We want a six-legged walking robot kit for school robotics classes, to sit beside our wheeled class robot. Schools buy the kits, run them year after year and pay for the repairs themselves, so pupils must be able to build it and swap a damaged leg with hand tools, without soldering. Figure on 2,000 kits a year. I'd like parts and boards to cost us under about 90 euros a kit, with very little spent on tooling up front.

It has to walk forwards and backwards on a classroom floor, turn on the spot, and stand by itself when switched off. A metre in 20 seconds is fast enough. It carries a pupil's 50 g breadboard circuit, and it should walk through a 90-minute double lesson on ordinary shop cells. For bench work it should also run from a 9 V block. Ready to go, keep it under 500 g and inside a 230 x 170 x 140 mm storage tray, whatever position the legs stopped in. Pupils will grab a leg until the drive stalls, and that shouldn't break anything. They will also want to bolt on their own sensors with M3 screws.

Some things are fixed. Schools already stock our standard-size continuous-rotation hobby servos: 6 V, 50 rpm, 0.27 N m at stall, 42 g, ear holes on 48 x 10 mm. Use those. The lessons are written for a 24-pin plug-in controller module with pin rows 15.24 mm apart, programmed over USB mini-B. And the same base must convert to wheels: 65 mm wheels straight on the servos, plus our 25 mm tail ball on a 2 mm pin.

**Design reasoning**

**How few servos can walk six legs**

The mass limit settles the drive first. Two servos a leg would be 12 x 42 = 504 g, over the limit before there is a robot. One a leg is 252 g and up to 6 A at stall, which small cells won't give, and it costs four more servos. One servo a side is 84 g, and two sides at different speeds give a curve, and in opposite directions the turn on the spot. So each servo must work three legs.

Three cranks a side, joined by gears or a belt, would do it, but they add shafts and bearings. I use one crank. Its pin carries the middle leg directly, and two push arms run from the same pin to the front and rear legs, which rock on fixed pivots. Everything is then a flat strip with holes.

**Sizing the stride**

The crank radius is 16.5 mm, the outermost hole of the servo's own four-arm horn, so I need no crank of my own. The middle leg has a slot that slides on a fixed guide 31.5 mm above the crank. Its foot runs round a loop and reaches 16.5 + 36.1 + 7.25 = 59.9 mm below the axis. The end feet never go deeper than 34.9 + 7.25 = 42.2 mm. The middle foot therefore carries its side for about half a turn while the end feet swing back for their next stroke.

The end pivots lie 75.5 mm from the crank. An 80.5 mm arm on a 34.9 mm lever rocks each end leg through about 61 degrees. At full splay of about 32 degrees the foot reaches 75.5 + 34.9 sin 32 + 7.25 = 101 mm from the crank, so the robot needs about 203 mm of tray.

The middle foot travels about 66 mm while it carries. At 50 rpm that is 66 x 0.83 = 55 mm/s, before the end feet add anything.

For torque, the robot with its circuit weighs 0.5 x 9.81 = 4.9 N. The middle foot rises at most 21 mm per radian of crank. Half the weight on a side asks 2.45 x 21 = 51 N mm, and all of it 103 N mm. I allow the servo 90 N mm continuously, a third of stall, so the normal case fits and the second is a passing peak.

**Stacking the links on one pin**

The links must pass each other, so they lie in layers: middle leg innermost, then front arm, then rear arm, stepping 2.4 mm each (1.5 sheet, 0.8 nylon washer, 0.1 play). The end legs lie outside their arms. Bought nylon standoffs carry the fixed points, 19 mm at the guide and 25.4 mm at the pivots. A washer under each rear standoff and a 1.6 mm spacer at each front knee keep the links parallel. The outermost screw covers come to 74.9 mm from the middle plane, so the width is 150 mm.

The links run directly on their M3 screws. Bushes would wear better, but they add ten or more pieces a kit, and a worn strip is cheap. The pivot and guide screws roll their own thread in the nylon, which holds them where the builder sets the play. The crank screw is held in a tapped nylon spacer and the horn, with a locknut behind.

**What a grabbed leg does**

At stall, with an arm square to the crank, the pin gives 0.27 / 0.0165 = 16.4 N. The end pivot feels both arm and foot, up to 33 N, 26.2 mm out from the side plate in front, or about 865 N mm. That puts some 33 MPa into the nylon standoff, which holds, as moist nylon yields at about 45. At the front pivot, two holes and the end of a slot leave the plate only 11.2 mm of width. There it comes to about 206 MPa, just past the alloy's yield of about 190, so the plate can bend a little. Near dead centre the arm force climbs: 20 degrees from it, it is 16.4 / sin 20 = 48 N. The strips bear that easily, at under 60 MPa, but the standoff and the plate don't. Metal standoffs would cure only half of it and would lose the self-gripping thread. Instead, each end leg must be parted at its pivot and its halves held in line by a spring, so that a held foot stays put while the knee half rocks on through its 61 degrees, and the pivot feels well below 33 x 190 / 206 = 30 N, where the plate starts to yield. The force that walking needs has still to be worked out, a leg held above its pivot is to be tested, and the joint adds pieces and cost to every end leg. What a held middle leg does to its guide near dead centre must be worked out too.

**Frame from one sheet**

A moulded tray would need a large tool, which 2,000 kits a year and the tooling aim don't support. I laser-cut chassis, side plates, legs and arms from 1.5 mm 5052-H32 aluminium. Only the chassis is folded. One blank serves both side plates, one all four end legs and one all four push arms, so a school keeps few kinds of spare.

The chassis is a deck with side walls 82 mm apart outside. The servos go in from outside, ears on the wall, and a notch at the end of each window lets the lead through. Four post holes and two corner holes come within 2 mm of the side bends, so they are drilled after folding. Two ears on the tail flange take the ball's pin at 20 mm below the crank. With a 25 mm ball that touches the floor at 32.5 mm, level with a 65 mm wheel. Rows of M3 slots in deck, nose and sides take the pupils' brackets.

The side plate bolts over the wall with three screws. Its window clears the servo's ears, so a servo comes out without removing the plate. Taking off both plates turns the base back into a wheeled one.

The feet are moulded rubber caps stretched on to the strips: bare aluminium would slide on a hard floor. They need the one small mould in the leg kit.

**Power, boards and leads**

Walking takes about 0.5 A, so 90 minutes needs 0.75 Ah. A 9 V block holds only about 0.5 Ah, so four AA cells drive the robot and the block gets clips for bench use. The cell holder hangs under the rear of the deck. That weight behind the cranks makes the robot settle on its middle and rear feet when both cranks stop down, nose up by about 13 degrees.

The carrier board stands on four turned posts, 25.4 mm above the deck, with the leads running beneath it. It holds the 24-pin socket, USB, breadboard, servo ports and a three-position switch. All leads rise through one grommet with a 10 mm bore, wide enough for the 8.4 mm barrel plug. No cable crosses a moving joint. A resettable fuse holds 1.1 A and trips by 2 A, the draw of two stalled servos on the cells.

From 9 V the servos run on a regulated 5 V. With one stalled, which the fuse lets pass, a linear regulator would make (9 - 5) x 1 = 4 W, and at 26 K/W its open heat sink would get about 100 K hotter than the room and could burn a pupil. So the board has a 3 A switching regulator, a flat chip with a coil beside it, at a higher price. About 90% efficient, it loses 5 / 0.9 - 5 = 0.56 W with one servo stalled, and at 45 K/W gets some 25 K hotter than the room. With both stalled it draws only 10 / 0.9 / 9 = 1.2 A, so the fuse may hold; the chip then gets some 50 K hotter, which a brief touch bears, as hot plastic burns skin at a touch only from some 85 °C, and it has a thermal cut-out. When the cells run low it switches right through, and chip and coil are then about 0.12 ohm: at 3 A they drop 0.36 V, where a linear low-dropout type may take 0.5 V.

**Building and mending**

Posts and servos go in first, then the side plates with their standoffs. Each crank screw is loaded as a stack and pushed on to the spline with its horn. The end legs follow, then feet, cell holder and board. The boards arrive soldered. An end leg comes off with its pivot screw and knee locknut, the rest of the robot untouched. For a middle leg, the guide screw, crank locknut and crank screw come out.

**Check against the brief**

- Tray: met, about 203 x 150 x 125 mm in 230 x 170 x 140; the height is with both middle feet down, to the top of the servo leads, and leaning adds under 10 mm to length and width.
- Mass under 500 g: met by estimate, 450 g with cells; to be weighed.
- 50 g circuit: met on torque, as worked above.
- A metre in 20 s: 55 mm/s on paper against 50; to be tested for slip and servo speed under load. At 51 N mm the servo slows by about 51 / 270, to 45 mm/s, so the end feet's share must be worked out.
- Walking both ways and turning on the spot: to be tested on the floor. Standing switched off: met, as the end feet stay at least 75.5 - 34.9 sin 28 = 59 mm fore and aft of the cranks, and even the cells' middle is only 47 mm aft.
- 90 minutes: to be tested.
- 9 V block: the clips are there, and the servo jumper moves to the regulated 5 V; whether a small block bears the servos' starting current is to be tested; if not, they must be started one at a time, at 0.6 A. How hot the regulator gets with both servos stalled on a strong 9 V supply is to be measured.
- Stall without damage: missed. The front of a side plate can bend a little, and near dead centre the standoffs can give way too. The horn and the servo's gears are to be tested, and so is how long a servo's motor bears a stall that the fuse lets pass: one servo on the cells, or both on 9 V. The model below still has rigid end legs, and it can't be released until they are changed.
- Hand tools, no soldering: met, but one horn hole a side must be opened to 2.8 mm with a drill, and the servo nuts need pliers.
- Wheels and ball, M3 slots, module and USB: met, with wheel and ball both 32.5 mm down, slots 3.2 mm wide and pin rows 15.24 mm apart.
- 90 euros: not costed. Two servos, shared laser-cut blanks, nylon hardware and links without bushes serve it. Tooling for the leg kit is one small rubber mould, also not costed. Both must be priced before release.

Two more weak spots remain. The slots and holes wear with long use; a life test must show whether the links need bushes. The cranks aren't synchronised either, so the body rocks as the two sides drift in and out of step. They need a position sensor each, not in the model yet.

design.py (build123d, millimetres) builds the pieces and their assembly, and ends with product, the parts list, where each made piece names the folder of its shop programs. Its other words: bodies: what moves as one, the first standing still; joins: how the copies of a body hold; joints: a tree, each at 0 in the pose drawn; loops: pins that close a linkage; cables: drawn only; order: each copy with the way it comes from, and how far; show: about six seconds of the product at work; yearly: how many are made in a year; spec: the ratings, loads, sizes and flows of such a product; drives: what moves each axis; tools: tool points with their payload. Part 1 of 2:

FILE: design.py
"""Six-legged teaching robot: a folded chassis with a controller board, and on each side one servo that works three legs.

The robot's own frame has its origin on the crank axis, midway between the sides: +x ahead, +y to its left, +z toward the board.
"""
import math

from build123d import *


RIGHT, LEFT = SIDES = (-1, 1)
FRONT, REAR = ENDS = (1, -1)
ON_BASE = (Align.CENTER, Align.CENTER, Align.MIN)
UNDER_TOP = (Align.CENTER, Align.CENTER, Align.MAX)

# Sheet and fasteners
SHEET = 1.5
BEND_R = 1.5
FOLD = BEND_R + SHEET
THREAD, THREAD_PITCH, TAP_DRILL = 3, 0.5, 2.5  # M3
HOLE = 3.2
PILOT = 2.5  # bore in nylon for a thread-rolling M3 screw, DIN 7500
LEAD_IN = 0.3
NUT_AF, NUT_H, LOCKNUT_H = 5.5, 2.4, 4
PAN_D, PAN_H = 5.6, 2.4
SUNK_D, SUNK_H = 6.72, 1.86

# Linkage
CRANK = 16.5
PIVOT_X = 75.5
GUIDE_Z = 31.5
LINK_W = 12.7
ARM = 80.5
LEG_HALF = 34.9  # pivot to knee, and pivot to the centre of the round tip
LEG_SPARE = 19
MIDDLE_UP, MIDDLE_DOWN = 51.7, 36.1  # crank hole to the centres of the round ends
SLOT_FROM, SLOT_TO = 13.4, 51.4

# Servo: standard size, ear holes on 48 x 10, 25-tooth spline
SERVO_L, SERVO_W = 40.5, 20
SERVO_MID = 10.1  # output axis to the middle of the case
SERVO_UP, SERVO_DOWN = 9.3, 26.7  # from the ears
SERVO_STEP, SERVO_LOW = 1, 6  # the top steps down beside the output gear and falls to the far end, 1.9 or more under the crank screw's tip
SERVO_SEAMS = (-3.5, -21.5)
SERVO_EARS, SERVO_EAR_W, SERVO_EAR_T, SERVO_EAR_HOLE = 55, 18.5, 2.5, 4.4
SERVO_BOSS_D, SERVO_BOSS_H = 13, 2.2
SERVO_HOLES = [(SERVO_MID + x, y) for x in (-24, 24) for y in (-5, 5)]
SERVO_LEAD_Z = 4 - SERVO_DOWN
SPLINE_D, SPLINE_ROOT, SPLINE_TEETH, SPLINE_PLAY = 5.9, 5.4, 25, 0.04
OUTPUT_FROM, SPLINE_FROM, SPLINE_TO, OUTPUT_TAPPED = 8, 12.1, 16.2, 7.5
TRIMMER_Z = -6.5  # a thin driver reaches it from behind, between cell holder and side wall
STALL_TORQUE, SERVO_RPM = 0.27, 50  # N m and turns a minute, at 6 V
WIRE_D = 1.3

# Chassis
DECK_Z = 15.5
HALF_WIDTH = 41
NOSE_X, TAIL_X = 48.3, -79
FOLD_Z = DECK_Z - FOLD  # where the flat of each flange begins
DECK_HALF = HALF_WIDTH - FOLD
DECK_REAR_HALF = 34
WALL_REAR_X, WALL_REAR_Z, WALL_FRONT_Z, WALL_LOW_Z = -72.3, -2.5, -8, -14.5
WALL_LOW_X = (-30, 41)
RELIEF_W, RELIEF_PAST = 2, 1.5
DECK_MID_X = -10.8
DECK_SLOT, DECK_SLOT_PITCH, DECK_SLOT_Y = 12.7, 25.4, 32
DECK_SPARE = (76.2, 56.6)
FRONT_SLOT_X, FRONT_SLOT_PITCH = 40.2, 22.8
FRONT_HOLE_X = 34.8
CORNER_HOLES, CORNER_HOLE_D = [(-70.3, side * 33) for side in SIDES], 6
NOSE_HALF, NOSE_SHOULDER_Z, NOSE_POINT_Z, NOSE_R = 31.5, 11.5, -11.7, 10
NOSE_SLOT_Z = 9.3  # the nose's slots end a sheet's thickness short of the bend
NOSE_UPRIGHT = (-2.8, NOSE_SLOT_Z)
NOSE_SLOT_Y, NOSE_SLOT = 12.9, 6.6
NOSE_HOLE = (9.6, 4.4)
TAIL_HALF, TAIL_SHOULDER_Z, TAIL_NECK_Z = 22, 6, -10
EAR_ROOT, EAR_TOP, EAR_LOW, EAR_L = 11.7, -13, -25, 15.5  # ears for the tail ball of the wheeled robot
EAR_HOLE, EAR_HOLE_D = (11.5, -20), 2
GROMMET_X, GROMMET_HOLE, GROMMET_BORE, GROMMET_D, GROMMET_LIP = -8, 14, 10, 18, 2
SERVO_WINDOW = (SERVO_L + 0.5, SERVO_W + 0.5)
LEAD_NOTCH = (3, 4.5)  # the servo's lead passes here as the case is pushed in, and the ear covers it

# Side plate
PLATE_HALF_L, PLATE_HALF_H, PLATE_END_Z = 79.4, 15.9, -3.3
PLATE_LOW_X = (-35.5, 42.4)
PLATE_R = 3
TAB_W = 13.5
WINDOW_X, WINDOW_L, WINDOW_H = 10.8, 57, 21.6
SPARE_Z = 12.3
ROW = 6.35
SIDE_SLOT = 19
REAR_SLOTS = [(-44.5 - 2 * ROW * k, ROW * k) for k in (1, 0, -1)]
FRONT_SLOTS = [(59 + ROW * k, ROW * k) for k in (1, 0)]
PLATE_HOLES = [(43.5, ROW), (43.5, -ROW)]
PLATE_BOLTS = [*PLATE_HOLES, (REAR_SLOTS[1][0] - SIDE_SLOT / 2, 0)]

# Joint stacks, as distances from the robot's middle plane
STANDOFF_AF, LONG_STANDOFF, SHORT_STANDOFF = 6.35, 25.4, 19
WASHER_D, WASHER_T = 9.5, 0.8
SPACER_D, SPACER_T, KNEE_SPACER_T = 6, 3, 1.6
PLAY = 0.05  # end play at each face of a link: a joint is run down until it drags, then eased a fifth of a turn for each link
LAYER = SHEET + WASHER_T + 2 * PLAY
PLATE_FACE = HALF_WIDTH + SHEET
STANDOFF_AT = {FRONT: PLATE_FACE, REAR: PLATE_FACE + WASHER_T}  # the rear standoff stands on a washer, as its push arm lies further out
MIDDLE_AT = PLATE_FACE + SHORT_STANDOFF + PLAY
ARM_AT = {FRONT: MIDDLE_AT + LAYER, REAR: MIDDLE_AT + 2 * LAYER}
LEG_AT = {end: STANDOFF_AT[end] + LONG_STANDOFF + PLAY for end in ENDS}
HORN_FACE = MIDDLE_AT - PLAY - SPACER_T

# Horn, sold for the servo's spline
HORN_T, HORN_ROOT_W, HORN_TIP_R = 2.2, 8.6, 2.7
HORN_HUB_D, HORN_RING_H, HORN_RECESS_D = 9, 0.8, 6.2
HORN_HOLE_D, HORN_HOLE_PITCH, HORN_HOLES, HORN_RIBS = 1.3, 3, 4, 8
HORN_DEPTH = HORN_FACE - HALF_WIDTH - SPLINE_FROM
HORN_WEB = HORN_FACE - HALF_WIDTH - SPLINE_TO
DRAFT = 1

# Screw cover and foot
COVER_D, COVER_RIM, COVER_H = 12.2, 2.9, 4.6
COVER_FLOOR, COVER_WALL, COVER_ROOF = 1.2, 1.1, 0.8
FOOT_WALL, FOOT_T, FOOT_DEPTH = 0.9, 3.6, 12.7
FOOT_STRETCH = (0.5, 0.3)  # by which the socket is narrower and thinner than the leg

# Cell holder: four AA cells, IEC LR6
CELL_D, CELL_L, CELL_BAY, CELL_PITCH = 14.3, 50.3, 14.6, 15.2
HOLDER_X, HOLDER_L, HOLDER_W, HOLDER_H, HOLDER_FLOOR, HOLDER_END = -46.8, 58, 62.5, 15, 2, 1.5
HOLDER_SCREW_PITCH = 30
CELL_Z = HOLDER_FLOOR + CELL_D / 2
CONTACT_T, STUD_H = 0.3, 0.5
CELL_PLUS = HOLDER_L / 2 - HOLDER_END - CONTACT_T - STUD_H
CELL_ROWS = [((k - 1.5) * CELL_PITCH, (-1) ** k) for k in range(4)]  # place across, and the way the plus end points
CORD_D = 2.4

# Posts and carrier board
POST_D, POST_L, POST_CHAMFER = 6.35, 25.4, 0.3
POST_THREAD, POST_DRILLED = 7, 9.5
BOARD_X, BOARD_L, BOARD_W, BOARD_T, BOARD_R = -13.1, 102, 78, 1.6, 1.5
POSTS = [(BOARD_X + end * 95.25 / 2, side * 69.85 / 2) for side in SIDES for end in ENDS]
BOARD_SPARE = (POSTS[1][0], 4.8)
BOARD_Z = DECK_Z + POST_L
BOARD_TOP = BOARD_Z + BOARD_T
GRID = 2.54  # headers, sockets and breadboard
PIN, PIN_HOLE, PIN_TAIL = 0.64, 1, 3
PIN_GRIP = 0.04  # by which a contact or a moulding is tighter than its pin
PIN_SEAT = PIN - PIN_GRIP
SOCKET_H = 8.5
BREADBOARD, BREADBOARD_L, BREADBOARD_W, BREADBOARD_PAD = (18, -6.5), 35, 46, 0.8
SIGNAL_SOCKET, POWER_SOCKET, EXPANSION_SOCKET = (-1, -6.5), (17.5, 18), (-16.1, 4.3)
SERVO_HEADERS = [(10.6, 31.6), (24, 31.6)]
SHROUD_L, SHROUD_W, SHROUD_H, SHROUD_WALL, SHROUD_FLOOR, HEADER_PIN_H = 10, 10.6, 11, 1, 3.5, 9.5
SHROUD_NOTCH = 2
PLUG_H = 14
JUMPER, JUMPER_BASE = (17.3, 31.6), 2.5  # between the servo headers
REGULATOR, REGULATOR_W, REGULATOR_T = (-3.2, 31), 3, 1  # switching regulator; its small ceramic capacitors aren't drawn
COIL, COIL_W, COIL_T = (-8.2, 31), 4, 2.1
JACK, JACK_L, JACK_AXIS = (-23.8, 31.5), 13.7, 6.5  # 5.5 x 2.1 barrel jack, by its centre pin's lug
JACK_LUGS = [(0, 0, 90), (-6, 0, 90), (-3, -4.7, 0)]
BARREL_D, BARREL_PIN, BARREL_L = 5.5, 2.1, 9.5
BARREL_GRIP, BARREL_GRIP_R = 29.5, 4.2  # the grip passes over the corner screw as it is pulled
CAPACITORS, CAPACITOR_D, CAPACITOR_H, CAPACITOR_LEADS = [(-58.6, 12.9), (-45.9, 12.9)], 8, 12.5, 3.5
CLIPS = [(-52 + k * 12.7 / 2, 21) for k in (-1, 1)]  # snaps of a 9 V block, 12.7 apart
BLOCK_T = 17.5  # the thickest 9 V block, IEC 6LR61
CLIP_SNAP_Z = PAN_H + 0.25 + BLOCK_T / 2
CLIP_W, CLIP_H, CLIP_T, CLIP_WING = 9, 16, 0.4, 3.2
CLIP_LEGS = [(k * 3.5, -CLIP_T / 2) for k in (-1, 1)]
CLIP_HOLE = 1.4
USB, USB_PEGS = (-58.4, -4.8), 4.4  # USB mini-B, by its two pegs
SWITCH, SWITCH_L, SWITCH_W, SWITCH_H, SWITCH_STEP = (-16.1, -27.8), 12.7, 6.6, 5, 2.5
BUTTON, BUTTON_W, BUTTON_LEGS = (-15.6, -17), 6, (6.5, 4.5)

# Controller module: DIP-24 footprint, rows 15.24 apart
MODULE, MODULE_L, MODULE_W, MODULE_T = (-37.1, -15.9), 31, 14.9, 1.2
DIP_ROWS, DIP_H, DIP_HOLE, MODULE_LIFT = 15.24, 4, 0.8, 1.5
MODULE_Z = DIP_H + MODULE_LIFT
MODULE_JAW = 1.3  # an edge clip grips this far in, on a pad on each face


def grid(columns, rows, x_pitch=GRID, y_pitch=GRID):
    """A centred field of points, row by row from +y."""
    return [((c - (columns - 1) / 2) * x_pitch, ((rows - 1) / 2 - r) * y_pitch) for r in range(rows) for c in range(columns)]


def about(centre, points):
    return [(centre[0] + p[0], centre[1] + p[1]) for p in points]


DIP_PINS = grid(2, 12, DIP_ROWS)
SWITCH_PINS = grid(4, 2, SWITCH_STEP, SWITCH_STEP)
BUTTON_PINS = grid(2, 2, *BUTTON_LEGS)
CAPACITOR_PINS = grid(2, 1, CAPACITOR_LEADS)
HOLDER_SCREWS = about((HOLDER_X, 0), grid(2, 1, HOLDER_SCREW_PITCH))


def round_corners(sketch, radius, *corners):
    fillet([v for v in sketch.vertices() if any(math.dist((v.X, v.Y), c) < 0.01 for c in corners)], radius)


def both_sides(half):
    """A half outline and its mirror image about the sketch's y axis."""
    return [*half, *[(-u, v) for u, v in reversed(half) if u]]


# ---------------------------------------------------------------- chassis
def deck_face():
    """The flat of the deck, in x and y."""
    with BuildSketch() as face:
        half = [(NOSE_X - FOLD, NOSE_HALF + RELIEF_W / 2), (NOSE_X, NOSE_HALF + RELIEF_W / 2), (NOSE_X, DECK_HALF), (WALL_REAR_X - RELIEF_W, DECK_HALF),
                (TAIL_X, DECK_REAR_HALF), (TAIL_X, TAIL_HALF + RELIEF_W / 2), (TAIL_X + FOLD, TAIL_HALF + RELIEF_W / 2)]
        Polygon(*half, *[(x, -y) for x, y in reversed(half)], align=None)
        for x, y in ((NOSE_X, NOSE_HALF), (TAIL_X, TAIL_HALF)):
            with Locations(*[(x, side * (y + RELIEF_W / 2)) for side in SIDES]):
                SlotOverall(2 * (FOLD + RELIEF_PAST), RELIEF_W, mode=Mode.SUBTRACT)
        with Locations(*about((DECK_MID_X, 0), grid(3, 2, DECK_SLOT_PITCH, 2 * DECK_SLOT_Y))):
            SlotCenterToCenter(DECK_SLOT, HOLE, mode=Mode.SUBTRACT)
        with Locations(*about((FRONT_SLOT_X, 0), grid(1, 3, y_pitch=FRONT_SLOT_PITCH))):
            SlotCenterToCenter(DECK_SLOT, HOLE, rotation=90, mode=Mode.SUBTRACT)
        with Locations(*POSTS, *HOLDER_SCREWS, (FRONT_HOLE_X, 0), *about((DECK_MID_X, 0), grid(2, 2, *DECK_SPARE))):
            Circle(HOLE / 2, mode=Mode.SUBTRACT)
        with Locations(*CORNER_HOLES):
            Circle(CORNER_HOLE_D / 2, mode=Mode.SUBTRACT)
        with Locations((GROMMET_X, 0)):
            Circle(GROMMET_HOLE / 2, mode=Mode.SUBTRACT)
    return face.sketch


def wall_face():
    """The flat of a side wall, in x and z."""
    low = [(WALL_REAR_X, WALL_REAR_Z), *[(x, WALL_LOW_Z) for x in WALL_LOW_X], (NOSE_X, WALL_FRONT_Z)]
    with BuildSketch() as face:
        Polygon((WALL_REAR_X, FOLD_Z), *low, (NOSE_X, FOLD_Z), align=None)
        round_corners(face, PLATE_R, *low)
        with Locations((SERVO_MID, 0)):
            RectangleRounded(*SERVO_WINDOW, SHEET / 2, mode=Mode.SUBTRACT)
        with Locations((SERVO_MID - SERVO_WINDOW[0] / 2, 0)):
            RectangleRounded(2 * LEAD_NOTCH[0], LEAD_NOTCH[1], SHEET, mode=Mode.SUBTRACT)
        with Locations(*SERVO_HOLES, *PLATE_HOLES):
            Circle(HOLE / 2, mode=Mode.SUBTRACT)
        with Locations(*REAR_SLOTS):
            SlotCenterToCenter(SIDE_SLOT, HOLE, mode=Mode.SUBTRACT)
    return face.sketch


def nose_face():
    """The flat of the front flange, in y and z."""
    with BuildSketch() as face:
        Polygon(*both_sides([(0, NOSE_POINT_Z), (NOSE_HALF, NOSE_SHOULDER_Z), (NOSE_HALF, FOLD_Z)]), align=None)
        round_corners(face, NOSE_R, (0, NOSE_POINT_Z))
        with Locations((0, sum(NOSE_UPRIGHT) / 2)):
            SlotCenterToCenter(NOSE_UPRIGHT[1] - NOSE_UPRIGHT[0], HOLE, rotation=90, mode=Mode.SUBTRACT)
        with Locations(*[(side * NOSE_SLOT_Y, NOSE_SLOT_Z) for side in SIDES]):
            SlotCenterToCenter(NOSE_SLOT, HOLE, mode=Mode.SUBTRACT)
        with Locations(*[(side * NOSE_HOLE[0], NOSE_HOLE[1]) for side in SIDES]):
            Circle(HOLE / 2, mode=Mode.SUBTRACT)
    return face.sketch


def tail_face():
    """The flat of the rear flange, in y and z."""
    with BuildSketch() as face:
        Polygon(*both_sides([(EAR_ROOT, EAR_LOW), (EAR_ROOT, TAIL_NECK_Z), (TAIL_HALF, TAIL_SHOULDER_Z), (TAIL_HALF, FOLD_Z)]), align=None)
        round_corners(face, PLATE_R, *both_sides([(EAR_ROOT, TAIL_NECK_Z), (TAIL_HALF, TAIL_SHOULDER_Z)]))
    return face.sketch


def ear_face():
    """The flat of a tail ear, from its bend rearward and in z."""
    with BuildSketch() as face:
        Polygon((0, EAR_LOW), (EAR_L, EAR_LOW), (EAR_L, EAR_TOP), (0, EAR_TOP), align=None)
        round_corners(face, PLATE_R, (EAR_L, EAR_LOW), (EAR_L, EAR_TOP))
        with Locations(EAR_HOLE):
            Circle(EAR_HOLE_D / 2, mode=Mode.SUBTRACT)
    return face.sketch


def bend_section(centre, first, second):
    """A quarter bend about centre, between two directions."""
    with BuildSketch(Plane(centre, x_dir=first, z_dir=Vector(first).cross(Vector(second)))) as section:
        Circle(FOLD)
        Circle(BEND_R, mode=Mode.SUBTRACT)
        Rectangle(FOLD, FOLD, align=Align.MIN, mode=Mode.INTERSECT)
    return section.sketch


def make_chassis():
    deck, wall, nose, tail, ear = deck_face(), wall_face(), nose_face(), tail_face(), ear_face()
    up = (0, 0, 1)
    with BuildPart() as chassis:
        extrude(Plane.XY.offset(DECK_Z) * deck, amount=SHEET, dir=(0, 0, -1))
        for side in SIDES:
            extrude(bend_section((WALL_REAR_X, side * DECK_HALF, FOLD_Z), (0, side, 0), up), amount=NOSE_X - WALL_REAR_X, dir=(1, 0, 0))
            extrude(Plane.XZ.offset(-side * HALF_WIDTH) * wall, amount=SHEET, dir=(0, -side, 0))
        for end, x, half, flange in ((FRONT, NOSE_X, NOSE_HALF, nose), (REAR, TAIL_X, TAIL_HALF, tail)):
            extrude(bend_section((x - end * FOLD, -half, FOLD_Z), (end, 0, 0), up), amount=2 * half, dir=(0, 1, 0))
            extrude(Plane.YZ.offset(x) * flange, amount=SHEET, dir=(-end, 0, 0))
        for side in SIDES:
            extrude(bend_section((TAIL_X - BEND_R, side * EAR_ROOT, EAR_LOW), (1, 0, 0), (0, side, 0)), amount=EAR_TOP - EAR_LOW, dir=up)
            extrude(Plane((TAIL_X - BEND_R, side * (EAR_ROOT + BEND_R), 0), x_dir=(-1, 0, 0), z_dir=(0, 1, 0)) * ear, amount=SHEET, dir=(0, side, 0))
    return chassis.part


def make_post():
    point = TAP_DRILL / 2 / math.tan(math.radians(59))
    with BuildPart() as post:
        Cylinder(POST_D / 2, POST_L, align=ON_BASE)
        chamfer(post.edges().filter_by(GeomType.CIRCLE), POST_CHAMFER)
        with BuildSketch(Plane.XZ):
            Polygon((0, 0), (THREAD / 2, 0), (THREAD / 2, POST_THREAD), (TAP_DRILL / 2, POST_THREAD), (TAP_DRILL / 2, POST_DRILLED), (0, POST_DRILLED + point), align=None)
            mirror(about=Plane.XZ.offset(-POST_L / 2))
        revolve(axis=Axis.Z, mode=Mode.SUBTRACT)
    return post.part


# ---------------------------------------------------------------- leg kit
def make_side_plate():
    corners = [(-PLATE_HALF_L, PLATE_HALF_H), (-PLATE_HALF_L, PLATE_END_Z), *[(x, -PLATE_HALF_H) for x in PLATE_LOW_X], (PLATE_HALF_L, PLATE_END_Z), (PLATE_HALF_L, PLATE_HALF_H)]
    with BuildPart() as plate:
        with BuildSketch() as outline:
            Polygon(*corners, align=None)
            with Locations((0, GUIDE_Z / 2)):
                SlotCenterToCenter(GUIDE_Z, TAB_W, rotation=90)
            round_corners(outline, PLATE_R, *corners, *both_sides([(TAB_W / 2, PLATE_HALF_H)]))
            with Locations((WINDOW_X, 0)):
                RectangleRounded(WINDOW_L, WINDOW_H, SHEET / 2, mode=Mode.SUBTRACT)
            with Locations(*REAR_SLOTS, *FRONT_SLOTS):
                SlotCenterToCenter(SIDE_SLOT, HOLE, mode=Mode.SUBTRACT)
            with Locations(*PLATE_HOLES, (PIVOT_X, 0), (-PIVOT_X, 0), (PIVOT_X, SPARE_Z), (0, GUIDE_Z)):
                Circle(HOLE / 2, mode=Mode.SUBTRACT)
        extrude(amount=SHEET)
    return plate.part


def make_end_leg():
    """About its pivot, with the foot toward +x."""
    with BuildPart() as leg:
        with BuildSketch():
            SlotCenterToCenter(2 * LEG_HALF, LINK_W)
            with Locations(*[(x, 0) for x in (-LEG_HALF, -LEG_SPARE, 0, LEG_SPARE)]):
                Circle(HOLE / 2, mode=Mode.SUBTRACT)
        extrude(amount=SHEET)
    return leg.part


def make_middle_leg():
    """About its crank hole, with the foot toward +x."""
    with BuildPart() as leg:
        with BuildSketch():
            with Locations(((MIDDLE_DOWN - MIDDLE_UP) / 2, 0)):
                SlotCenterToCenter(MIDDLE_DOWN + MIDDLE_UP, LINK_W)
            Circle(HOLE / 2, mode=Mode.SUBTRACT)
            with Locations((-(SLOT_FROM + SLOT_TO) / 2, 0)):
                SlotCenterToCenter(SLOT_TO - SLOT_FROM, HOLE, mode=Mode.SUBTRACT)
        extrude(amount=SHEET)
    return leg.part


def make_push_arm():
    with BuildPart() as arm:
        with BuildSketch():
            with Locations((ARM / 2, 0)):
                SlotCenterToCenter(ARM, LINK_W)
            with Locations((0, 0), (ARM, 0)):
                Circle(HOLE / 2, mode=Mode.SUBTRACT)
        extrude(amount=SHEET)
    return arm.part


def foot_socket():
    """The room for a leg's tip, a little tighter than the leg. The mouth is at z = 0, the tip below."""
    with BuildPart() as socket:
        with BuildSketch(Plane.XZ):
            SlotOverall(2 * FOOT_DEPTH, LINK_W - FOOT_STRETCH[0], rotation=90)
        extrude(amount=(SHEET - FOOT_STRETCH[1]) / 2, both=True)
        split(bisect_by=Plane.XY, keep=Keep.BOTTOM)
    return socket.part


def make_foot():
    socket = foot_socket()
    with BuildPart() as foot:
        with BuildSketch(Plane.XZ):
            SlotOverall(2 * (FOOT_DEPTH + FOOT_WALL), LINK_W + 2 * FOOT_WALL, rotation=90)
        extrude(amount=FOOT_T / 2, both=True)
        fillet([edge for face in foot.faces().filter_by(Axis.Y) for edge in face.edges()], 0.4 * FOOT_T)
        split(bisect_by=Plane.XY, keep=Keep.BOTTOM)
        add(socket, mode=Mode.SUBTRACT)
    return foot.part


# ---------------------------------------------------------------- bought hardware
def cross_recess(top, span, depth):
    with BuildPart() as recess:
        with BuildSketch(Plane.XY.offset(top)):
            Rectangle(span, span / 4)
            Rectangle(span / 4, span)
        extrude(amount=-depth)
        with Locations((0, 0, top)):
            Cone(span / 6, span / 1.8, depth, align=UNDER_TOP, mode=Mode.INTERSECT)
    return recess.part


def make_pan_screw(length):
    """ISO 7045 M3."""
    recess = cross_recess(PAN_H, 3.2, 1.6)
    with BuildPart() as screw:
        with BuildSketch(Plane.XZ):
            with BuildLine():
                Polyline((1.6, PAN_H), (0, PAN_H), (0, -length), (1.15, -length), (THREAD / 2, 0.35 - length), (THREAD / 2, 0), (PAN_D / 2, 0), (PAN_D / 2, 1))
                TangentArc((PAN_D / 2, 1), (1.6, PAN_H), tangent=(0, 1))
            make_face()
        revolve(axis=Axis.Z)
        add(recess, mode=Mode.SUBTRACT)
    return screw.part


def make_sunk_screw(length):
    """ISO 10642 M3."""
    with BuildPart() as screw:
        Cylinder(THREAD / 2, length, align=UNDER_TOP)
        Cone(THREAD / 2, SUNK_D / 2, SUNK_H, align=UNDER_TOP)
        with BuildSketch():
            RegularPolygon(1, 6, major_radius=False)
        extrude(amount=-1.3, mode=Mode.SUBTRACT)
    return screw.part


def hexagon(flats, height, bore=THREAD):
    """A bored hexagon with its corners turned off."""
    with BuildPart() as bar:
        Cylinder(flats * 0.58, height, align=ON_BASE)
        chamfer(bar.edges().filter_by(GeomType.CIRCLE), flats * 0.07)
        with BuildSketch():
            RegularPolygon(flats / 2, 6, major_radius=False)
        extrude(amount=height, mode=Mode.INTERSECT)
        Hole(bore / 2)
    return bar.part


def make_nut():
    """ISO 4032 M3."""
    return hexagon(NUT_AF, NUT_H)


def make_locknut():
    """ISO 10511 M3."""
    nut = make_nut()
    with BuildPart() as locknut:
        Cylinder(2.6, LOCKNUT_H, align=ON_BASE)
        fillet(locknut.edges().sort_by(Axis.Z)[-1], 0.6)
        add(nut)
        Hole(THREAD / 2)
    return locknut.part


def make_standoff(length):
    """With a plain bore, in which a screw rolls its own thread from each end."""
    bar = hexagon(STANDOFF_AF, length, PILOT)
    with BuildPart() as standoff:
        add(bar)
        chamfer(standoff.edges().filter_by(GeomType.CIRCLE).filter_by(lambda edge: edge.radius < THREAD / 2), LEAD_IN)
    return standoff.part


def make_washer(d=WASHER_D, thickness=WASHER_T):
    with BuildPart() as washer:
        Cylinder(d / 2, thickness, align=ON_BASE)
        Hole(HOLE / 2)
    return washer.part


def make_crank_spacer():
    """It keeps the links on the crank screw and sets their play; the locknut clamps the horn against it, which braces the screw."""
    with BuildPart() as spacer:
        Cylinder(SPACER_D / 2, SPACER_T, align=ON_BASE)
        Hole(THREAD / 2)  # tapped
    return spacer.part


def make_cover():
    """The cup of a hinged screw cover, with its strap at +x."""
    r, bore = COVER_D / 2, COVER_D / 2 - COVER_WALL
    with BuildPart() as cup:
        with BuildSketch(Plane.XZ):
            Polygon((HOLE / 2, 0), (r - 0.3, 0), (r, 0.3), (r, COVER_RIM - 0.15), (r - 0.15, COVER_RIM), (bore - 0.3, COVER_RIM), (bore - 0.3, COVER_RIM - 0.6),
                    (bore, COVER_RIM - 0.9), (bore, COVER_FLOOR), (HOLE / 2, COVER_FLOOR), align=None)
        revolve(axis=Axis.Z)
        with BuildSketch(Plane.XZ):
            with Locations((r, COVER_RIM - 0.4)):
                SlotOverall(2.2, 1.2, rotation=90)
        extrude(amount=1.2, both=True)
        with Locations((0, 0, COVER_RIM)):
            Cylinder(r, COVER_H, align=ON_BASE, mode=Mode.SUBTRACT)
    return cup.part


def make_cover_lid():
    """The domed lid, with a bead that snaps behind the cup's rim and a nail notch opposite the strap."""
    r, bore, shoulder = COVER_D / 2, COVER_D / 2 - COVER_WALL, COVER_H - 0.9
    with BuildPart() as lid:
        with BuildSketch(Plane.XZ) as section:
            with BuildLine():
                Polyline((0, COVER_H), (0, COVER_H - COVER_ROOF), (bore - 1.1, COVER_H - COVER_ROOF - 0.3), (bore - 1.1, COVER_RIM - 1.5), (bore - 0.35, COVER_RIM - 1.5), (bore, COVER_RIM - 0.9), (bore - 0.3, COVER_RIM - 0.6),
                         (bore - 0.3, COVER_RIM), (r - 0.15, COVER_RIM), (r, COVER_RIM + 0.15), (r, shoulder))
                TangentArc((0, COVER_H), (r, shoulder), tangent=(1, 0))
            make_face()
            round_corners(section, 0.6, (r, shoulder))
        revolve(axis=Axis.Z)
        with Locations((-r, 0, COVER_RIM)):
            Box(1.2, 2.4, 1, mode=Mode.SUBTRACT)
    return lid.part


def make_grommet():
    with BuildPart() as grommet:
        with Locations((0, 0, GROMMET_LIP / 2), (0, 0, -SHEET - GROMMET_LIP / 2)):
            Cylinder(GROMMET_D / 2, GROMMET_LIP)
        fillet(grommet.edges().filter_by(GeomType.CIRCLE), 0.4 * GROMMET_LIP)
        Cylinder(GROMMET_HOLE / 2, SHEET, align=UNDER_TOP)
        Hole(GROMMET_BORE / 2)
    return grommet.part


# ---------------------------------------------------------------- servo
def make_servo_case():
    """The ears' underside is z = 0, the output's axis is z, and the long end lies toward +x."""
    near, far = SERVO_MID - SERVO_L / 2, SERVO_MID + SERVO_L / 2
    shoulder = SERVO_UP - SERVO_STEP
    slope = Plane((-near, 0, shoulder), x_dir=(far + near, 0, SERVO_LOW - shoulder), z_dir=(shoulder - SERVO_LOW, 0, far + near))
    with BuildPart() as case:
        with BuildSketch(Plane.XY.offset(-SERVO_DOWN)):
            with Locations((SERVO_MID, 0)):
                RectangleRounded(SERVO_L, SERVO_W, 1.2)
        extrude(amount=SERVO_DOWN + shoulder)
        split(bisect_by=slope, keep=Keep.BOTTOM)
        with BuildSketch(Plane.XY.offset(shoulder)):  # cover of the output gear
            RectangleRounded(SERVO_W - 0.6, SERVO_W - 0.6, 2.5)
        extrude(amount=SERVO_STEP, taper=25)
        with BuildSketch(slope):  # label recess
            with Locations(((far + near) / 2, 0)):
                Rectangle(16, SERVO_W - 4)
        extrude(amount=-0.3, mode=Mode.SUBTRACT)
        with Locations((0, 0, SERVO_UP)):  # stepped boss over the output gear
            Cylinder(SERVO_BOSS_D / 2 + 1.5, SERVO_BOSS_H / 2, align=ON_BASE)
            Cylinder(SERVO_BOSS_D / 2, SERVO_BOSS_H, align=ON_BASE)
        with BuildSketch():
            with Locations((SERVO_MID, 0)):
                RectangleRounded(SERVO_EARS, SERVO_EAR_W, 1.5)
            with Locations(*SERVO_HOLES):
                Circle(SERVO_EAR_HOLE / 2, mode=Mode.SUBTRACT)
        extrude(amount=SERVO_EAR_T)
        with BuildSketch(Plane.XZ):  # a rib on each ear
            for x, way in ((near, -1), (far, 1)):
                Polygon((x, SERVO_EAR_T), (x + way * 6, SERVO_EAR_T), (x, SERVO_EAR_T + 2.5), align=None)
        extrude(amount=0.7, both=True)
        with BuildSketch(*[Plane.XY.offset(z) for z in SERVO_SEAMS]):
            with Locations((SERVO_MID, 0)):
                Rectangle(SERVO_L + 1, SERVO_W + 1)
                RectangleRounded(SERVO_L - 0.5, SERVO_W - 0.5, 1, mode=Mode.SUBTRACT)
        extrude(amount=0.3, mode=Mode.SUBTRACT)
        with Locations(*[(x, y, -SERVO_DOWN) for x, y in about((SERVO_MID, 0), grid(2, 2, SERVO_L - 5, SERVO_W - 5))]):  # the four case screws
            Cylinder(1.9, 1.4, align=ON_BASE, mode=Mode.SUBTRACT)
            Cylinder(1.6, 1.4, align=ON_BASE)
            Box(2, 0.5, 1.4, mode=Mode.SUBTRACT)
            Box(0.5, 2, 1.4, mode=Mode.SUBTRACT)
        with Locations((near, 0, SERVO_LEAD_Z)):  # the lead's outlet
            Box(2, 3 * WIRE_D + 0.6, WIRE_D + 0.6, mode=Mode.SUBTRACT)
        with Locations(Location((near, 0, TRIMMER_Z), (0, 90, 0))):  # way to the centring trimmer
            Cylinder(1.5, 4, mode=Mode.SUBTRACT)
        with Locations((0, 0, OUTPUT_FROM)):
            Cylinder(SPLINE_D / 2 + 0.04, SERVO_UP, align=ON_BASE, mode=Mode.SUBTRACT)
    return case.part


def spline_section(play=0):
    """The servo's 25-tooth output spline."""
    with BuildSketch() as section:
        turns = [(math.tau * (k + part) / SPLINE_TEETH, (d + play) / 2) for k in range(SPLINE_TEETH) for part, d in ((-0.12, SPLINE_D), (0.12, SPLINE_D), (0.38, SPLINE_ROOT), (0.62, SPLINE_ROOT))]
        Polygon(*[(r * math.cos(a), r * math.sin(a)) for a, r in turns], align=None)
    return section.sketch


def make_servo_output():
    teeth, r = spline_section(), SPLINE_D / 2
    with BuildPart() as output:
        with Locations((0, 0, OUTPUT_FROM)):
            Cylinder(r, SPLINE_FROM - OUTPUT_FROM, align=ON_BASE)
        extrude(Plane.XY.offset(SPLINE_FROM) * teeth, amount=SPLINE_TO - SPLINE_FROM)
        with BuildSketch(Plane.XZ):  # lead-in
            Polygon((r - LEAD_IN, SPLINE_TO), (r + LEAD_IN, SPLINE_TO - 2 * LEAD_IN), (r + LEAD_IN, SPLINE_TO), align=None)
        revolve(axis=Axis.Z, mode=Mode.SUBTRACT)
        with Locations((0, 0, SPLINE_TO)):
            Hole(THREAD / 2, OUTPUT_TAPPED)
    return output.part


def make_horn():
    """The servo's four-arm horn. Its outer face is z = 0."""
    socket = spline_section(SPLINE_PLAY)
    with BuildPart() as horn:
        with BuildSketch(Plane.XY.offset(-HORN_T)) as arms:
            with BuildLine():
                for k in range(4):
                    half = [Vector(p).rotate(Axis.Z, 90 * k) for p in ((HORN_ROOT_W / 2, -HORN_ROOT_W / 2), (CRANK, -HORN_TIP_R), (CRANK + HORN_TIP_R, 0), (CRANK, HORN_TIP_R), (HORN_ROOT_W / 2, HORN_ROOT_W / 2))]
                    Line(*half[:2])
                    ThreePointArc(*half[1:4])
                    Line(*half[3:])
            make_face()
            round_corners(arms, 1.5, *grid(2, 2, HORN_ROOT_W, HORN_ROOT_W))
            for k in range(HORN_HOLES):
                with PolarLocations(CRANK - k * HORN_HOLE_PITCH, 4):
                    Circle(HORN_HOLE_D / 2, mode=Mode.SUBTRACT)
        extrude(amount=HORN_T)
        with Locations((0, 0, -HORN_DEPTH)):
            Cone(HORN_HUB_D / 2 - (HORN_DEPTH - HORN_T) * math.tan(math.radians(DRAFT)), HORN_HUB_D / 2, HORN_DEPTH - HORN_T, align=ON_BASE)
        Cone(HORN_HUB_D / 2 + HORN_RING_H / 2, HORN_HUB_D / 2 - HORN_RING_H / 2, HORN_RING_H, align=ON_BASE)
        with BuildSketch():  # pockets between the ring's ribs
            Circle(HORN_HUB_D / 2 + HORN_RING_H)
            Circle(HORN_RECESS_D / 2 + 0.6, mode=Mode.SUBTRACT)
            with PolarLocations(HORN_HUB_D / 2, HORN_RIBS):
                Rectangle(HORN_HUB_D / 2, 0.8, mode=Mode.SUBTRACT)
        extrude(amount=HORN_RING_H, mode=Mode.SUBTRACT)
        Cylinder(HORN_RECESS_D / 2, HORN_RING_H, align=ON_BASE, mode=Mode.SUBTRACT)
        Hole(HOLE / 2)
        extrude(Plane.XY.offset(-HORN_DEPTH) * socket, amount=HORN_DEPTH - HORN_WEB, mode=Mode.SUBTRACT)
        with Locations((0, 0, -HORN_DEPTH)):
            Cone(SPLINE_D / 2 + LEAD_IN, SPLINE_D / 2 - LEAD_IN, 2 * LEAD_IN, align=ON_BASE, mode=Mode.SUBTRACT)
        with Locations((CRANK, 0)):
            Hole(THREAD / 2)  # the builder opens this hole to 2.8, and the crank screw cuts its own tight thread in it
    return horn.part


def make_servo_plug():
    """Three-way servo plug on the 2.54 grid, keyed by two bevels."""
    with BuildPart() as plug:
        Box(GRID - 0.04, 3 * GRID + 0.3, PLUG_H, align=ON_BASE)
        chamfer(plug.edges().filter_by(Axis.Z).group_by(Axis.X)[0], 0.6)
        with Locations(*grid(1, 3)):
            Box(PIN_SEAT, PIN_SEAT, HEADER_PIN_H - SHROUD_FLOOR + 1, align=ON_BASE, mode=Mode.SUBTRACT)
            with Locations((0, 0, PLUG_H)):
                Box(1.6, 1.6, 2, align=UNDER_TOP, mode=Mode.SUBTRACT)
    return plug.part


# ---------------------------------------------------------------- supply
def make_cell():
    with BuildPart() as cell:
        Cylinder(CELL_D / 2, CELL_L - 1.2, align=ON_BASE)
        chamfer(cell.edges().filter_by(GeomType.CIRCLE), 0.45)
        Cylinder(2.55, CELL_L, align=ON_BASE)
    return cell.part


def make_cell_holder():
    """Its back is z = 0, and the cells lie along x."""
    room = HOLDER_L - 2 * HOLDER_END
    with BuildPart() as holder:
        with BuildSketch():
            RectangleRounded(HOLDER_L, HOLDER_W, 1)
        extrude(amount=HOLDER_H)
        with Locations((0, 0, HOLDER_FLOOR)):
            Box(room, 3 * CELL_PITCH + CELL_BAY, HOLDER_H, align=ON_BASE, mode=Mode.SUBTRACT)
        with Locations((0, 0, CELL_Z)):  # room for fingers
            Box(HOLDER_L / 2, HOLDER_W, HOLDER_H, align=ON_BASE, mode=Mode.SUBTRACT)
        with BuildSketch(Plane.YZ):  # ribs whose lips snap over the cells
            with Locations(*[(y, HOLDER_FLOOR) for _, y in grid(1, 5, y_pitch=CELL_PITCH)]):
                Rectangle(1.8, CELL_BAY / 2 + 3.2, align=(Align.CENTER, Align.MIN))
            with Locations(*[(y, HOLDER_FLOOR + CELL_BAY / 2) for y, _ in CELL_ROWS]):
                Circle(CELL_BAY / 2, mode=Mode.SUBTRACT)
        extrude(amount=HOLDER_SCREW_PITCH / 2 - 6, both=True)
        with Locations(*[(x, y, HOLDER_FLOOR) for x, y in grid(2, 1, HOLDER_SCREW_PITCH)]):
            CounterSinkHole(HOLE / 2, SUNK_D / 2, counter_sink_angle=90)
        with Locations(*[Location((HOLDER_L / 2, y, CELL_Z), (0, 90, 0)) for y, _ in CELL_ROWS[::3]]):  # the cord's two cores reach the end contacts
            Cylinder(1, 2 * HOLDER_END, mode=Mode.SUBTRACT)
    return holder.part


def make_cell_contacts():
    """Strips that put the cells in series, with a stud for each plus end and a conical spring, drawn 0.3 into the cell, for each minus end."""
    wall, wire = HOLDER_L / 2 - HOLDER_END, 0.6
    length = wall - CONTACT_T + CELL_PLUS - CELL_L + 0.3 - wire / 2
    coil = Helix(pitch=length / 3, height=length, radius=4, cone_angle=-math.degrees(math.atan(1.8 / length)))
    with BuildPart() as spring:
        with BuildSketch(Plane(coil @ 0, z_dir=coil % 0)):
            Circle(wire / 2)
        sweep(path=coil, is_frenet=True)
        split(bisect_by=Plane.XY.offset(-CONTACT_T / 2), keep=Keep.TOP)
    with BuildPart() as contacts:
        for end, y, cells in ((1, -1.5, 1), (-1, -1, 2), (1, 0, 2), (-1, 1, 2), (1, 1.5, 1)):
            with Locations((end * (wall - CONTACT_T / 2), y * CELL_PITCH, CELL_Z)):
                Box(CONTACT_T, cells * CELL_PITCH - 5, 10)
        for y, way in CELL_ROWS:
            with Locations(Location((way * CELL_PLUS, y, CELL_Z), (0, 90 * way, 0))):
                Cylinder(2.5, STUD_H, align=ON_BASE)
            with Locations(Location((-way * (wall - CONTACT_T), y, CELL_Z), (0, 90 * way, 0))):
                add(spring.part)
    return contacts.part


def make_barrel_plug():
    """5.5 x 2.1 plug: its shoulder is z = 0, and the barrel points to -z."""
    with BuildPart() as plug:
        with BuildSketch(Plane.XZ) as section:
            Polygon((0, 0), (BARREL_GRIP_R, 0), (BARREL_GRIP_R, 18), (3.6, 21), (2.7, BARREL_GRIP), (0, BARREL_GRIP), align=None)
            round_corners(section, 0.8, (BARREL_GRIP_R, 0), (BARREL_GRIP_R, 18), (2.7, BARREL_GRIP))
            with Locations(*[(4, 22 + 2.4 * k) for k in range(3)]):  # ribs of the strain relief
                Rectangle(3.6, 0.9, mode=Mode.SUBTRACT)
        revolve(axis=Axis.Z)
        Cylinder(BARREL_D / 2, BARREL_L, align=UNDER_TOP)
        Cylinder(BARREL_PIN / 2, BARREL_L, align=UNDER_TOP, mode=Mode.SUBTRACT)
    return plug.part


# ---------------------------------------------------------------- boards, and the parts that stand on them
def make_carrier_board():
    drilled = {
        HOLE: [*POSTS, BOARD_SPARE],
        CLIP_HOLE: [p for clip in CLIPS for p in about(clip, CLIP_LEGS)],
        1.1: about(BUTTON, BUTTON_PINS),
        PIN_HOLE: [*about(SIGNAL_SOCKET, grid(1, 16)), *about(POWER_SOCKET, grid(13, 1)), *about(EXPANSION_SOCKET, grid(2, 10)), *about(JUMPER, grid(1, 3)), *about(SWITCH, SWITCH_PINS),
                   *about(USB, grid(1, 2, y_pitch=USB_PEGS)), *[p for centre in SERVO_HEADERS for p in about(centre, grid(2, 3))]],
        DIP_HOLE: [*about(MODULE, DIP_PINS), *[p for centre in CAPACITORS for p in about(centre, CAPACITOR_PINS)]],
    }
    with BuildPart() as board:
        with BuildSketch():
            with Locations((BOARD_X, 0)):
                RectangleRounded(BOARD_L, BOARD_W, BOARD_R)
            for d, places in drilled.items():
                with Locations(*places):
                    Circle(d / 2, mode=Mode.SUBTRACT)
            with Locations(*[Location((JACK[0] + x, JACK[1] + y), turn) for x, y, turn in JACK_LUGS]):
                SlotOverall(3, 1, mode=Mode.SUBTRACT)
        extrude(amount=BOARD_T)
    return board.part


def make_module_board():
    with BuildPart() as board:
        Box(MODULE_W, MODULE_L, MODULE_T, align=ON_BASE)
    return board.part


def make_module_pins():
    """24 edge clips. The module's underside is z = 0."""
    edge, leaf = MODULE_W / 2, DIP_ROWS - MODULE_W
    with BuildPart() as clip:
        with BuildSketch(Plane.XZ):
            with Locations((edge - MODULE_JAW, MODULE_T / 2)):
                RectangleRounded(MODULE_JAW + 2 * leaf, MODULE_T + 2 * leaf, leaf * 0.9, align=(Align.MIN, Align.CENTER))
                Rectangle(2 * MODULE_JAW, MODULE_T, mode=Mode.SUBTRACT)
        extrude(amount=0.6, both=True)
        with Locations((DIP_ROWS / 2, 0, 0)):
            Box(leaf, 1.2, MODULE_LIFT, align=UNDER_TOP)
            Box(leaf, 0.5, MODULE_LIFT + 3, align=UNDER_TOP)
    with BuildPart() as pins:
        with Locations(*[Location((0, y), 0 if x > 0 else 180) for x, y in DIP_PINS]):
            add(clip.part)
    return pins.part


def make_module_socket():
    with BuildPart() as socket:
        Box(DIP_ROWS + GRID, 12 * GRID, DIP_H, align=ON_BASE)
        with Locations((0, 0, DIP_H - 1)):
            Box(DIP_ROWS - GRID, 12 * GRID, 1, align=ON_BASE, mode=Mode.SUBTRACT)
        with Locations(*grid(1, 2, y_pitch=13.5)):
            Box(DIP_ROWS - 2 * GRID, 10.5, DIP_H, align=ON_BASE, mode=Mode.SUBTRACT)
        Box(DIP_ROWS - 3 * GRID, 12 * GRID, 0.8, align=ON_BASE, mode=Mode.SUBTRACT)
        with Locations(*DIP_PINS):
            Cylinder(DIP_HOLE / 2 - 0.1, PIN_TAIL, align=UNDER_TOP)
            with Locations((0, 0, DIP_H)):
                Box(DIP_ROWS - MODULE_W - PIN_GRIP, 0.5, 3.3, align=UNDER_TOP, mode=Mode.SUBTRACT)
    return socket.part


def wire_ways(points, top):
    """Square holes for wires, with a funnel at the mouth."""
    with BuildPart() as way:
        with BuildSketch(Plane.XY.offset(top)):
            Rectangle(1.6, 1.6)
        extrude(amount=-0.5, taper=35)
        with Locations((0, 0, top)):
            Box(1, 1, 6, align=UNDER_TOP)
    return Part([Pos(x, y) * way.part.solid() for x, y in points])


def make_socket(columns, rows):
    ways = wire_ways(grid(columns, rows), SOCKET_H)
    with BuildPart() as socket:
        Box(columns * GRID, rows * GRID, SOCKET_H, align=ON_BASE)
        add(ways, mode=Mode.SUBTRACT)
        with Locations(*grid(columns, rows)):
            Box(PIN, PIN, PIN_TAIL, align=UNDER_TOP)
    return socket.part


def make_breadboard():
    ways = wire_ways([p for end in ENDS for p in about((end * 3.5 * GRID, 0), grid(5, 17))], SOCKET_H)
    with BuildPart() as block:
        with BuildSketch(Plane.XY.offset(BREADBOARD_PAD)):
            RectangleRounded(BREADBOARD_L, BREADBOARD_W, 1)
        extrude(amount=SOCKET_H - BREADBOARD_PAD)
        fillet(block.edges().group_by(Axis.Z)[-1], 0.5)
        with Locations((0, 0, SOCKET_H)):
            Box(2.8, BREADBOARD_W, 2, align=UNDER_TOP, mode=Mode.SUBTRACT)
        add(ways, mode=Mode.SUBTRACT)
    return block.part


def make_breadboard_pad():
    with BuildPart() as pad:
        with BuildSketch():
            RectangleRounded(BREADBOARD_L, BREADBOARD_W, 1)
        extrude(amount=BREADBOARD_PAD)
    return pad.part


def make_servo_header():
    with BuildPart() as shroud:
        Box(SHROUD_L, SHROUD_W, SHROUD_H, align=ON_BASE)
        with Locations((0, 0, SHROUD_FLOOR)):
            Box(SHROUD_L - 2 * SHROUD_WALL, SHROUD_W - 2 * SHROUD_WALL, SHROUD_H, align=ON_BASE, mode=Mode.SUBTRACT)
        with Locations((SHROUD_L / 2 - SHROUD_WALL - SHROUD_NOTCH / 2, SHROUD_W / 2, SHROUD_FLOOR)):
            Box(SHROUD_NOTCH, 2 * SHROUD_WALL, SHROUD_H, align=ON_BASE, mode=Mode.SUBTRACT)
        with Locations(*grid(2, 3)):
            Box(PIN_SEAT, PIN_SEAT, SHROUD_FLOOR, align=ON_BASE, mode=Mode.SUBTRACT)
    return shroud.part


def make_header_pin(height):
    with BuildPart() as pin:
        with Locations((0, 0, -PIN_TAIL)):
            Box(PIN, PIN, PIN_TAIL + height, align=ON_BASE)
        chamfer([edge for face in pin.faces().filter_by(Axis.Z) for edge in face.edges()], PIN / 4)
    return pin.part


def make_jumper_header():
    with BuildPart() as bar:
        Box(GRID, 3 * GRID, JUMPER_BASE, align=ON_BASE)
        with Locations(*grid(1, 3)):
            Box(PIN_SEAT, PIN_SEAT, JUMPER_BASE, align=ON_BASE, mode=Mode.SUBTRACT)
    return bar.part


def make_jumper():
    height = SOCKET_H - JUMPER_BASE
    with BuildPart() as shunt:
        Box(GRID - 0.1, 2 * GRID - 0.1, height, align=ON_BASE)
        with Locations(*grid(1, 2)):
            Box(PIN_SEAT, PIN_SEAT, height, align=ON_BASE, mode=Mode.SUBTRACT)
        with Locations((0, 0, height)):
            Box(1.4, 1.5 * GRID, 0.8, align=UNDER_TOP, mode=Mode.SUBTRACT)
    return shunt.part


def make_regulator():
    """A flat chip, soldered by the pads under it."""
    with BuildPart() as body:
        Box(REGULATOR_W, REGULATOR_W, REGULATOR_T, align=ON_BASE)
    return body.part


def make_coil():
    with BuildPart() as coil:
        Box(COIL_W, COIL_W, COIL_T, align=ON_BASE)
        chamfer(coil.edges().filter_by(Axis.Z), 0.4)
    return coil.part


def make_jack():
    """Its mouth faces -x."""
    with BuildPart() as jack:
        with BuildSketch(Plane.YZ):
            with Locations((0, JACK_AXIS)):
                Circle(4)
            Rectangle(8, JACK_AXIS, align=(Align.CENTER, Align.MIN))
        extrude(amount=-JACK_L)
        with Locations((-JACK_L, 0, 0)):
            Box(3.5, 9, 11, align=(Align.MIN, Align.CENTER, Align.MIN))
        with BuildSketch(Plane.YZ.offset(-JACK_L)):
            with Locations((0, JACK_AXIS)):
                Circle(BARREL_D / 2)
                Circle(BARREL_PIN / 2 - 0.05, mode=Mode.SUBTRACT)
        extrude(amount=BARREL_L + 0.5, mode=Mode.SUBTRACT)
    return jack.part


def make_jack_lugs():
    with BuildPart() as lugs:
        with BuildSketch(Plane.YZ):
            with Locations((0, JACK_AXIS)):
                Circle(2.3)
            with Locations((0, -PIN_TAIL)):
                Rectangle(2.2, JACK_AXIS + PIN_TAIL, align=(Align.CENTER, Align.MIN))
        extrude(amount=0.4)
        with Locations(Location((0, 0, JACK_AXIS), (0, 90, 0))):
            Cylinder(1, 0.9, align=ON_BASE)
        with Locations(JACK_LUGS[1][:2]):
            Box(0.4, 2.2, PIN_TAIL, align=UNDER_TOP)
        with Locations((*JACK_LUGS[2][:2], -PIN_TAIL)):
            Box(2.2, 0.4, PIN_TAIL + 5, align=ON_BASE)
        with Locations((JACK_LUGS[2][0], -4, 5)):
            Box(2.2, 0.9, 0.4, align=(Align.CENTER, Align.MAX, Align.MIN))
    return lugs.part


def make_capacitor():
    r = CAPACITOR_D / 2
    with BuildPart() as sleeve:
        with BuildSketch(Plane.XZ) as section:
            Polygon((0, 0), (r, 0), (r, CAPACITOR_H), (r - 1.6, CAPACITOR_H), (r - 1.6, CAPACITOR_H - 0.6), (0, CAPACITOR_H - 0.6), align=None)
            round_corners(section, 0.8, (r, 0), (r, CAPACITOR_H))
            with Locations((r + 0.4, 2.2)):
                Circle(0.8, mode=Mode.SUBTRACT)
        revolve(axis=Axis.Z)
        with Locations(*CAPACITOR_PINS):
            Cylinder(0.3, PIN_TAIL, align=UNDER_TOP)
    return sleeve.part


def make_capacitor_top():
    with BuildPart() as top:
        with Locations((0, 0, CAPACITOR_H - 0.6)):
            Cylinder(CAPACITOR_D / 2 - 1.6, 0.5, align=ON_BASE)
        with Locations(*[Location((0, 0, CAPACITOR_H - 0.1), (0, 0, turn)) for turn in (0, 90)]):  # vent score
            Box(4.2, 0.2, 0.2, mode=Mode.SUBTRACT)
    return top.part


def make_battery_clip(snap_d):
    """An upright channel with one snap of a 9 V block on its +y face."""
    with BuildPart() as clip:
        with BuildSketch() as section:
            Rectangle(CLIP_W, CLIP_WING, align=(Align.CENTER, Align.MAX))
            round_corners(section, 2 * CLIP_T, *both_sides([(CLIP_W / 2, 0)]))
            with Locations((0, -CLIP_T)):
                Rectangle(CLIP_W - 2 * CLIP_T, CLIP_WING, align=(Align.CENTER, Align.MAX), mode=Mode.SUBTRACT)
        extrude(amount=CLIP_H)
        chamfer(clip.edges().filter_by(Axis.X).group_by(Axis.Y)[0].group_by(Axis.Z)[-1], 1.8)
        with Locations(*CLIP_LEGS):
            Box(1.1, CLIP_T, PIN_TAIL, align=UNDER_TOP)
        with Locations(Location((0, 0, CLIP_SNAP_Z), (-90, 0, 0))):
            Cylinder(snap_d / 2, 3, align=ON_BASE)
            Cylinder(snap_d / 2 - CLIP_T, 3, align=ON_BASE, mode=Mode.SUBTRACT)
            Cylinder(2, CLIP_T + 0.5, align=UNDER_TOP)
            Cylinder(1, 2, align=UNDER_TOP, mode=Mode.SUBTRACT)
    return clip.part


def make_usb_socket():
    """Mini-B shell, with its mouth toward -x."""
    with BuildPart() as shell:
        with BuildSketch(Plane.YZ.offset(3.3)):
            Polygon(*both_sides([(3.3, 0), (3.3, 1.4), (3.85, 2), (3.85, 4)]), align=None)
        extrude(amount=-9.2)
        with BuildSketch(Plane.YZ.offset(0.5)):
            Polygon(*both_sides([(2.9, 0.4), (2.9, 1.6), (3.45, 2.2), (3.45, 3.6)]), align=None)
            with Locations((0, 2.5)):
                Rectangle(4.6, 1, mode=Mode.SUBTRACT)
        extrude(amount=-6.4, mode=Mode.SUBTRACT)
        with Locations(*[(-2.5, y, 4) for _, y in grid(1, 2, y_pitch=3.6)]):  # latch springs
            Box(3.5, 0.7, 0.8, mode=Mode.SUBTRACT)
        with Locations(*grid(2, 2, 5.4, 8.2)):
            Box(1.5, 1.9, 0.3, align=ON_BASE)
        with Locations(*grid(1, 2, y_pitch=USB_PEGS)):
            Cylinder(0.4, 1, align=UNDER_TOP)
    return shell.part


def make_switch():
    with BuildPart() as frame:
        Box(SWITCH_L, SWITCH_W, SWITCH_H, align=ON_BASE)
        fillet(frame.edges().filter_by(Axis.X).group_by(Axis.Z)[-1], 0.5)
        with Locations((0, 0, SWITCH_H)):
            Box(3 * SWITCH_STEP, SWITCH_STEP + 0.1, 2, align=UNDER_TOP, mode=Mode.SUBTRACT)
        with Locations(*[(x, y, SWITCH_H / 2) for x, y in grid(3, 2, SWITCH_STEP, SWITCH_W)]):  # detent pits
            Box(0.8, 0.6, 1.4, mode=Mode.SUBTRACT)
        with Locations(*SWITCH_PINS):
            Box(PIN, 0.4, PIN_TAIL, align=UNDER_TOP)
    return frame.part


def make_switch_knob():
    with BuildPart() as knob:
        with Locations((0, 0, SWITCH_H - 2)):
            Box(SWITCH_STEP, SWITCH_STEP, 5.5, align=ON_BASE)
        chamfer(knob.edges().group_by(Axis.Z)[-1], 0.4)
    return knob.part


def make_button():
    with BuildPart() as button:
        Box(BUTTON_W, BUTTON_W, 3.2, align=ON_BASE)
        with Locations(*grid(2, 2, 4.2, 4.2)):
            Cylinder(0.5, 3.8, align=ON_BASE)
        with Locations((0, 0, 3.2)):
            Cone(1.75, 1.5, 3.8, align=ON_BASE)
        with Locations(*[(x, y, 1.5) for x, y in BUTTON_PINS]):
            Box(0.6, 0.7, PIN_TAIL + 1.5, align=UNDER_TOP)
    return button.part


def make_button_plate():
    with BuildPart() as plate:
        with BuildSketch(Plane.XY.offset(3.2)):
            RectangleRounded(BUTTON_W, BUTTON_W, 0.4)
            Circle(1.8, mode=Mode.SUBTRACT)
            with Locations(*grid(2, 2, 4.2, 4.2)):
                Circle(0.5, mode=Mode.SUBTRACT)
        extrude(amount=0.3)
    return plate.part


DOWN = -90
CRANK_PIN = (0, -CRANK)
GUIDE = (0, GUIDE_Z)
PIVOT = {end: (end * PIVOT_X, 0) for end in ENDS}


def heading(a, b):
    return math.degrees(math.atan2(b[1] - a[1], b[0] - a[0]))


def ahead(point, angle, length):
    return (point[0] + length * math.cos(math.radians(angle)), point[1] + length * math.sin(math.radians(angle)))


SPAN = math.dist(CRANK_PIN, PIVOT[FRONT])
SPREAD = math.degrees(math.acos((LEG_HALF**2 + SPAN**2 - ARM**2) / (2 * LEG_HALF * SPAN)))
KNEE = {end: ahead(PIVOT[end], heading(PIVOT[end], CRANK_PIN) - end * SPREAD, LEG_HALF) for end in ENDS}
LEG_TURN = {end: heading(KNEE[end], PIVOT[end]) for end in ENDS}
MIDDLE_TIP = ahead(CRANK_PIN, DOWN, MIDDLE_DOWN)
PITCH = -heading(ahead(PIVOT[REAR], LEG_TURN[REAR], LEG_HALF), MIDDLE_TIP)
STAND = Pos(0, 0, LINK_W / 2 + FOOT_WALL - MIDDLE_TIP[1] * math.cos(math.radians(PITCH))) * Rot(0, -PITCH, 0)
CORNERS = [(side, end) for side in SIDES for end in ENDS]


def outward(side, point, distance, turn=0):
    """A place on one side, with its z pointing out of the robot and its x turned up from ahead."""
    x, z = ahead((0, 0), turn, 1)
    return STAND * Plane((point[0], side * distance, point[1]), x_dir=(x, 0, z), z_dir=(0, side, 0)).location


def inward(side, point, distance, turn=0):
    return outward(side, point, distance, turn) * Rot(180, 0, 0)


def upright(point, z):
    return STAND * Pos(point[0], point[1], z)


def hanging(point, z):
    return upright(point, z) * Rot(180, 0, 0)


def on_board(point, z=0):
    return upright(point, BOARD_TOP + z)


def foot_place(leg, tip):
    return leg * Plane((tip + LINK_W / 2 - FOOT_DEPTH, 0, SHEET / 2), x_dir=(0, 1, 0), z_dir=(-1, 0, 0)).location


def covered(side, point, link_at, turn=0):
    """The place of a screw cover on the link that lies at link_at."""
    return outward(side, point, link_at + SHEET + PLAY, turn)


HEAD = Pos(0, 0, COVER_FLOOR)
END_LEGS = [outward(side, PIVOT[end], LEG_AT[end], LEG_TURN[end]) for side, end in CORNERS]
MIDDLE_LEGS = [outward(side, CRANK_PIN, MIDDLE_AT, DOWN) for side in SIDES]
CRANK_COVERS = [covered(side, CRANK_PIN, ARM_AT[REAR], 200) for side in SIDES]
GUIDE_COVERS = [covered(side, GUIDE, MIDDLE_AT, 230) for side in SIDES]
PIVOT_COVERS = [covered(side, PIVOT[end], LEG_AT[end], 225 if end == FRONT else -50) for side, end in CORNERS]
KNEE_COVERS = [covered(side, KNEE[end], LEG_AT[end], -50 if end == FRONT else 220) for side, end in CORNERS]
COVERS = CRANK_COVERS + GUIDE_COVERS + PIVOT_COVERS + KNEE_COVERS
HOLDER = hanging((HOLDER_X, 0), DECK_Z - SHEET)
SERVO_PLUGS = about(SERVO_HEADERS[0], grid(2, 1))

if __name__ == "__main__":
    plate, end_leg, middle_leg, push_arm, foot, horn, post = make_side_plate(), make_end_leg(), make_middle_leg(), make_push_arm(), make_foot(), make_horn(), make_post()
    screw = {length: make_pan_screw(length) for length in (6, 8, 10, 12, 18)}
    nut, locknut, washer, spacer, sunk_screw = make_nut(), make_locknut(), make_washer(), make_crank_spacer(), make_sunk_screw(8)
    knee_spacer = make_washer(SPACER_D, KNEE_SPACER_T)
    long_standoff, short_standoff, cover, lid = make_standoff(LONG_STANDOFF), make_standoff(SHORT_STANDOFF), make_cover(), make_cover_lid()
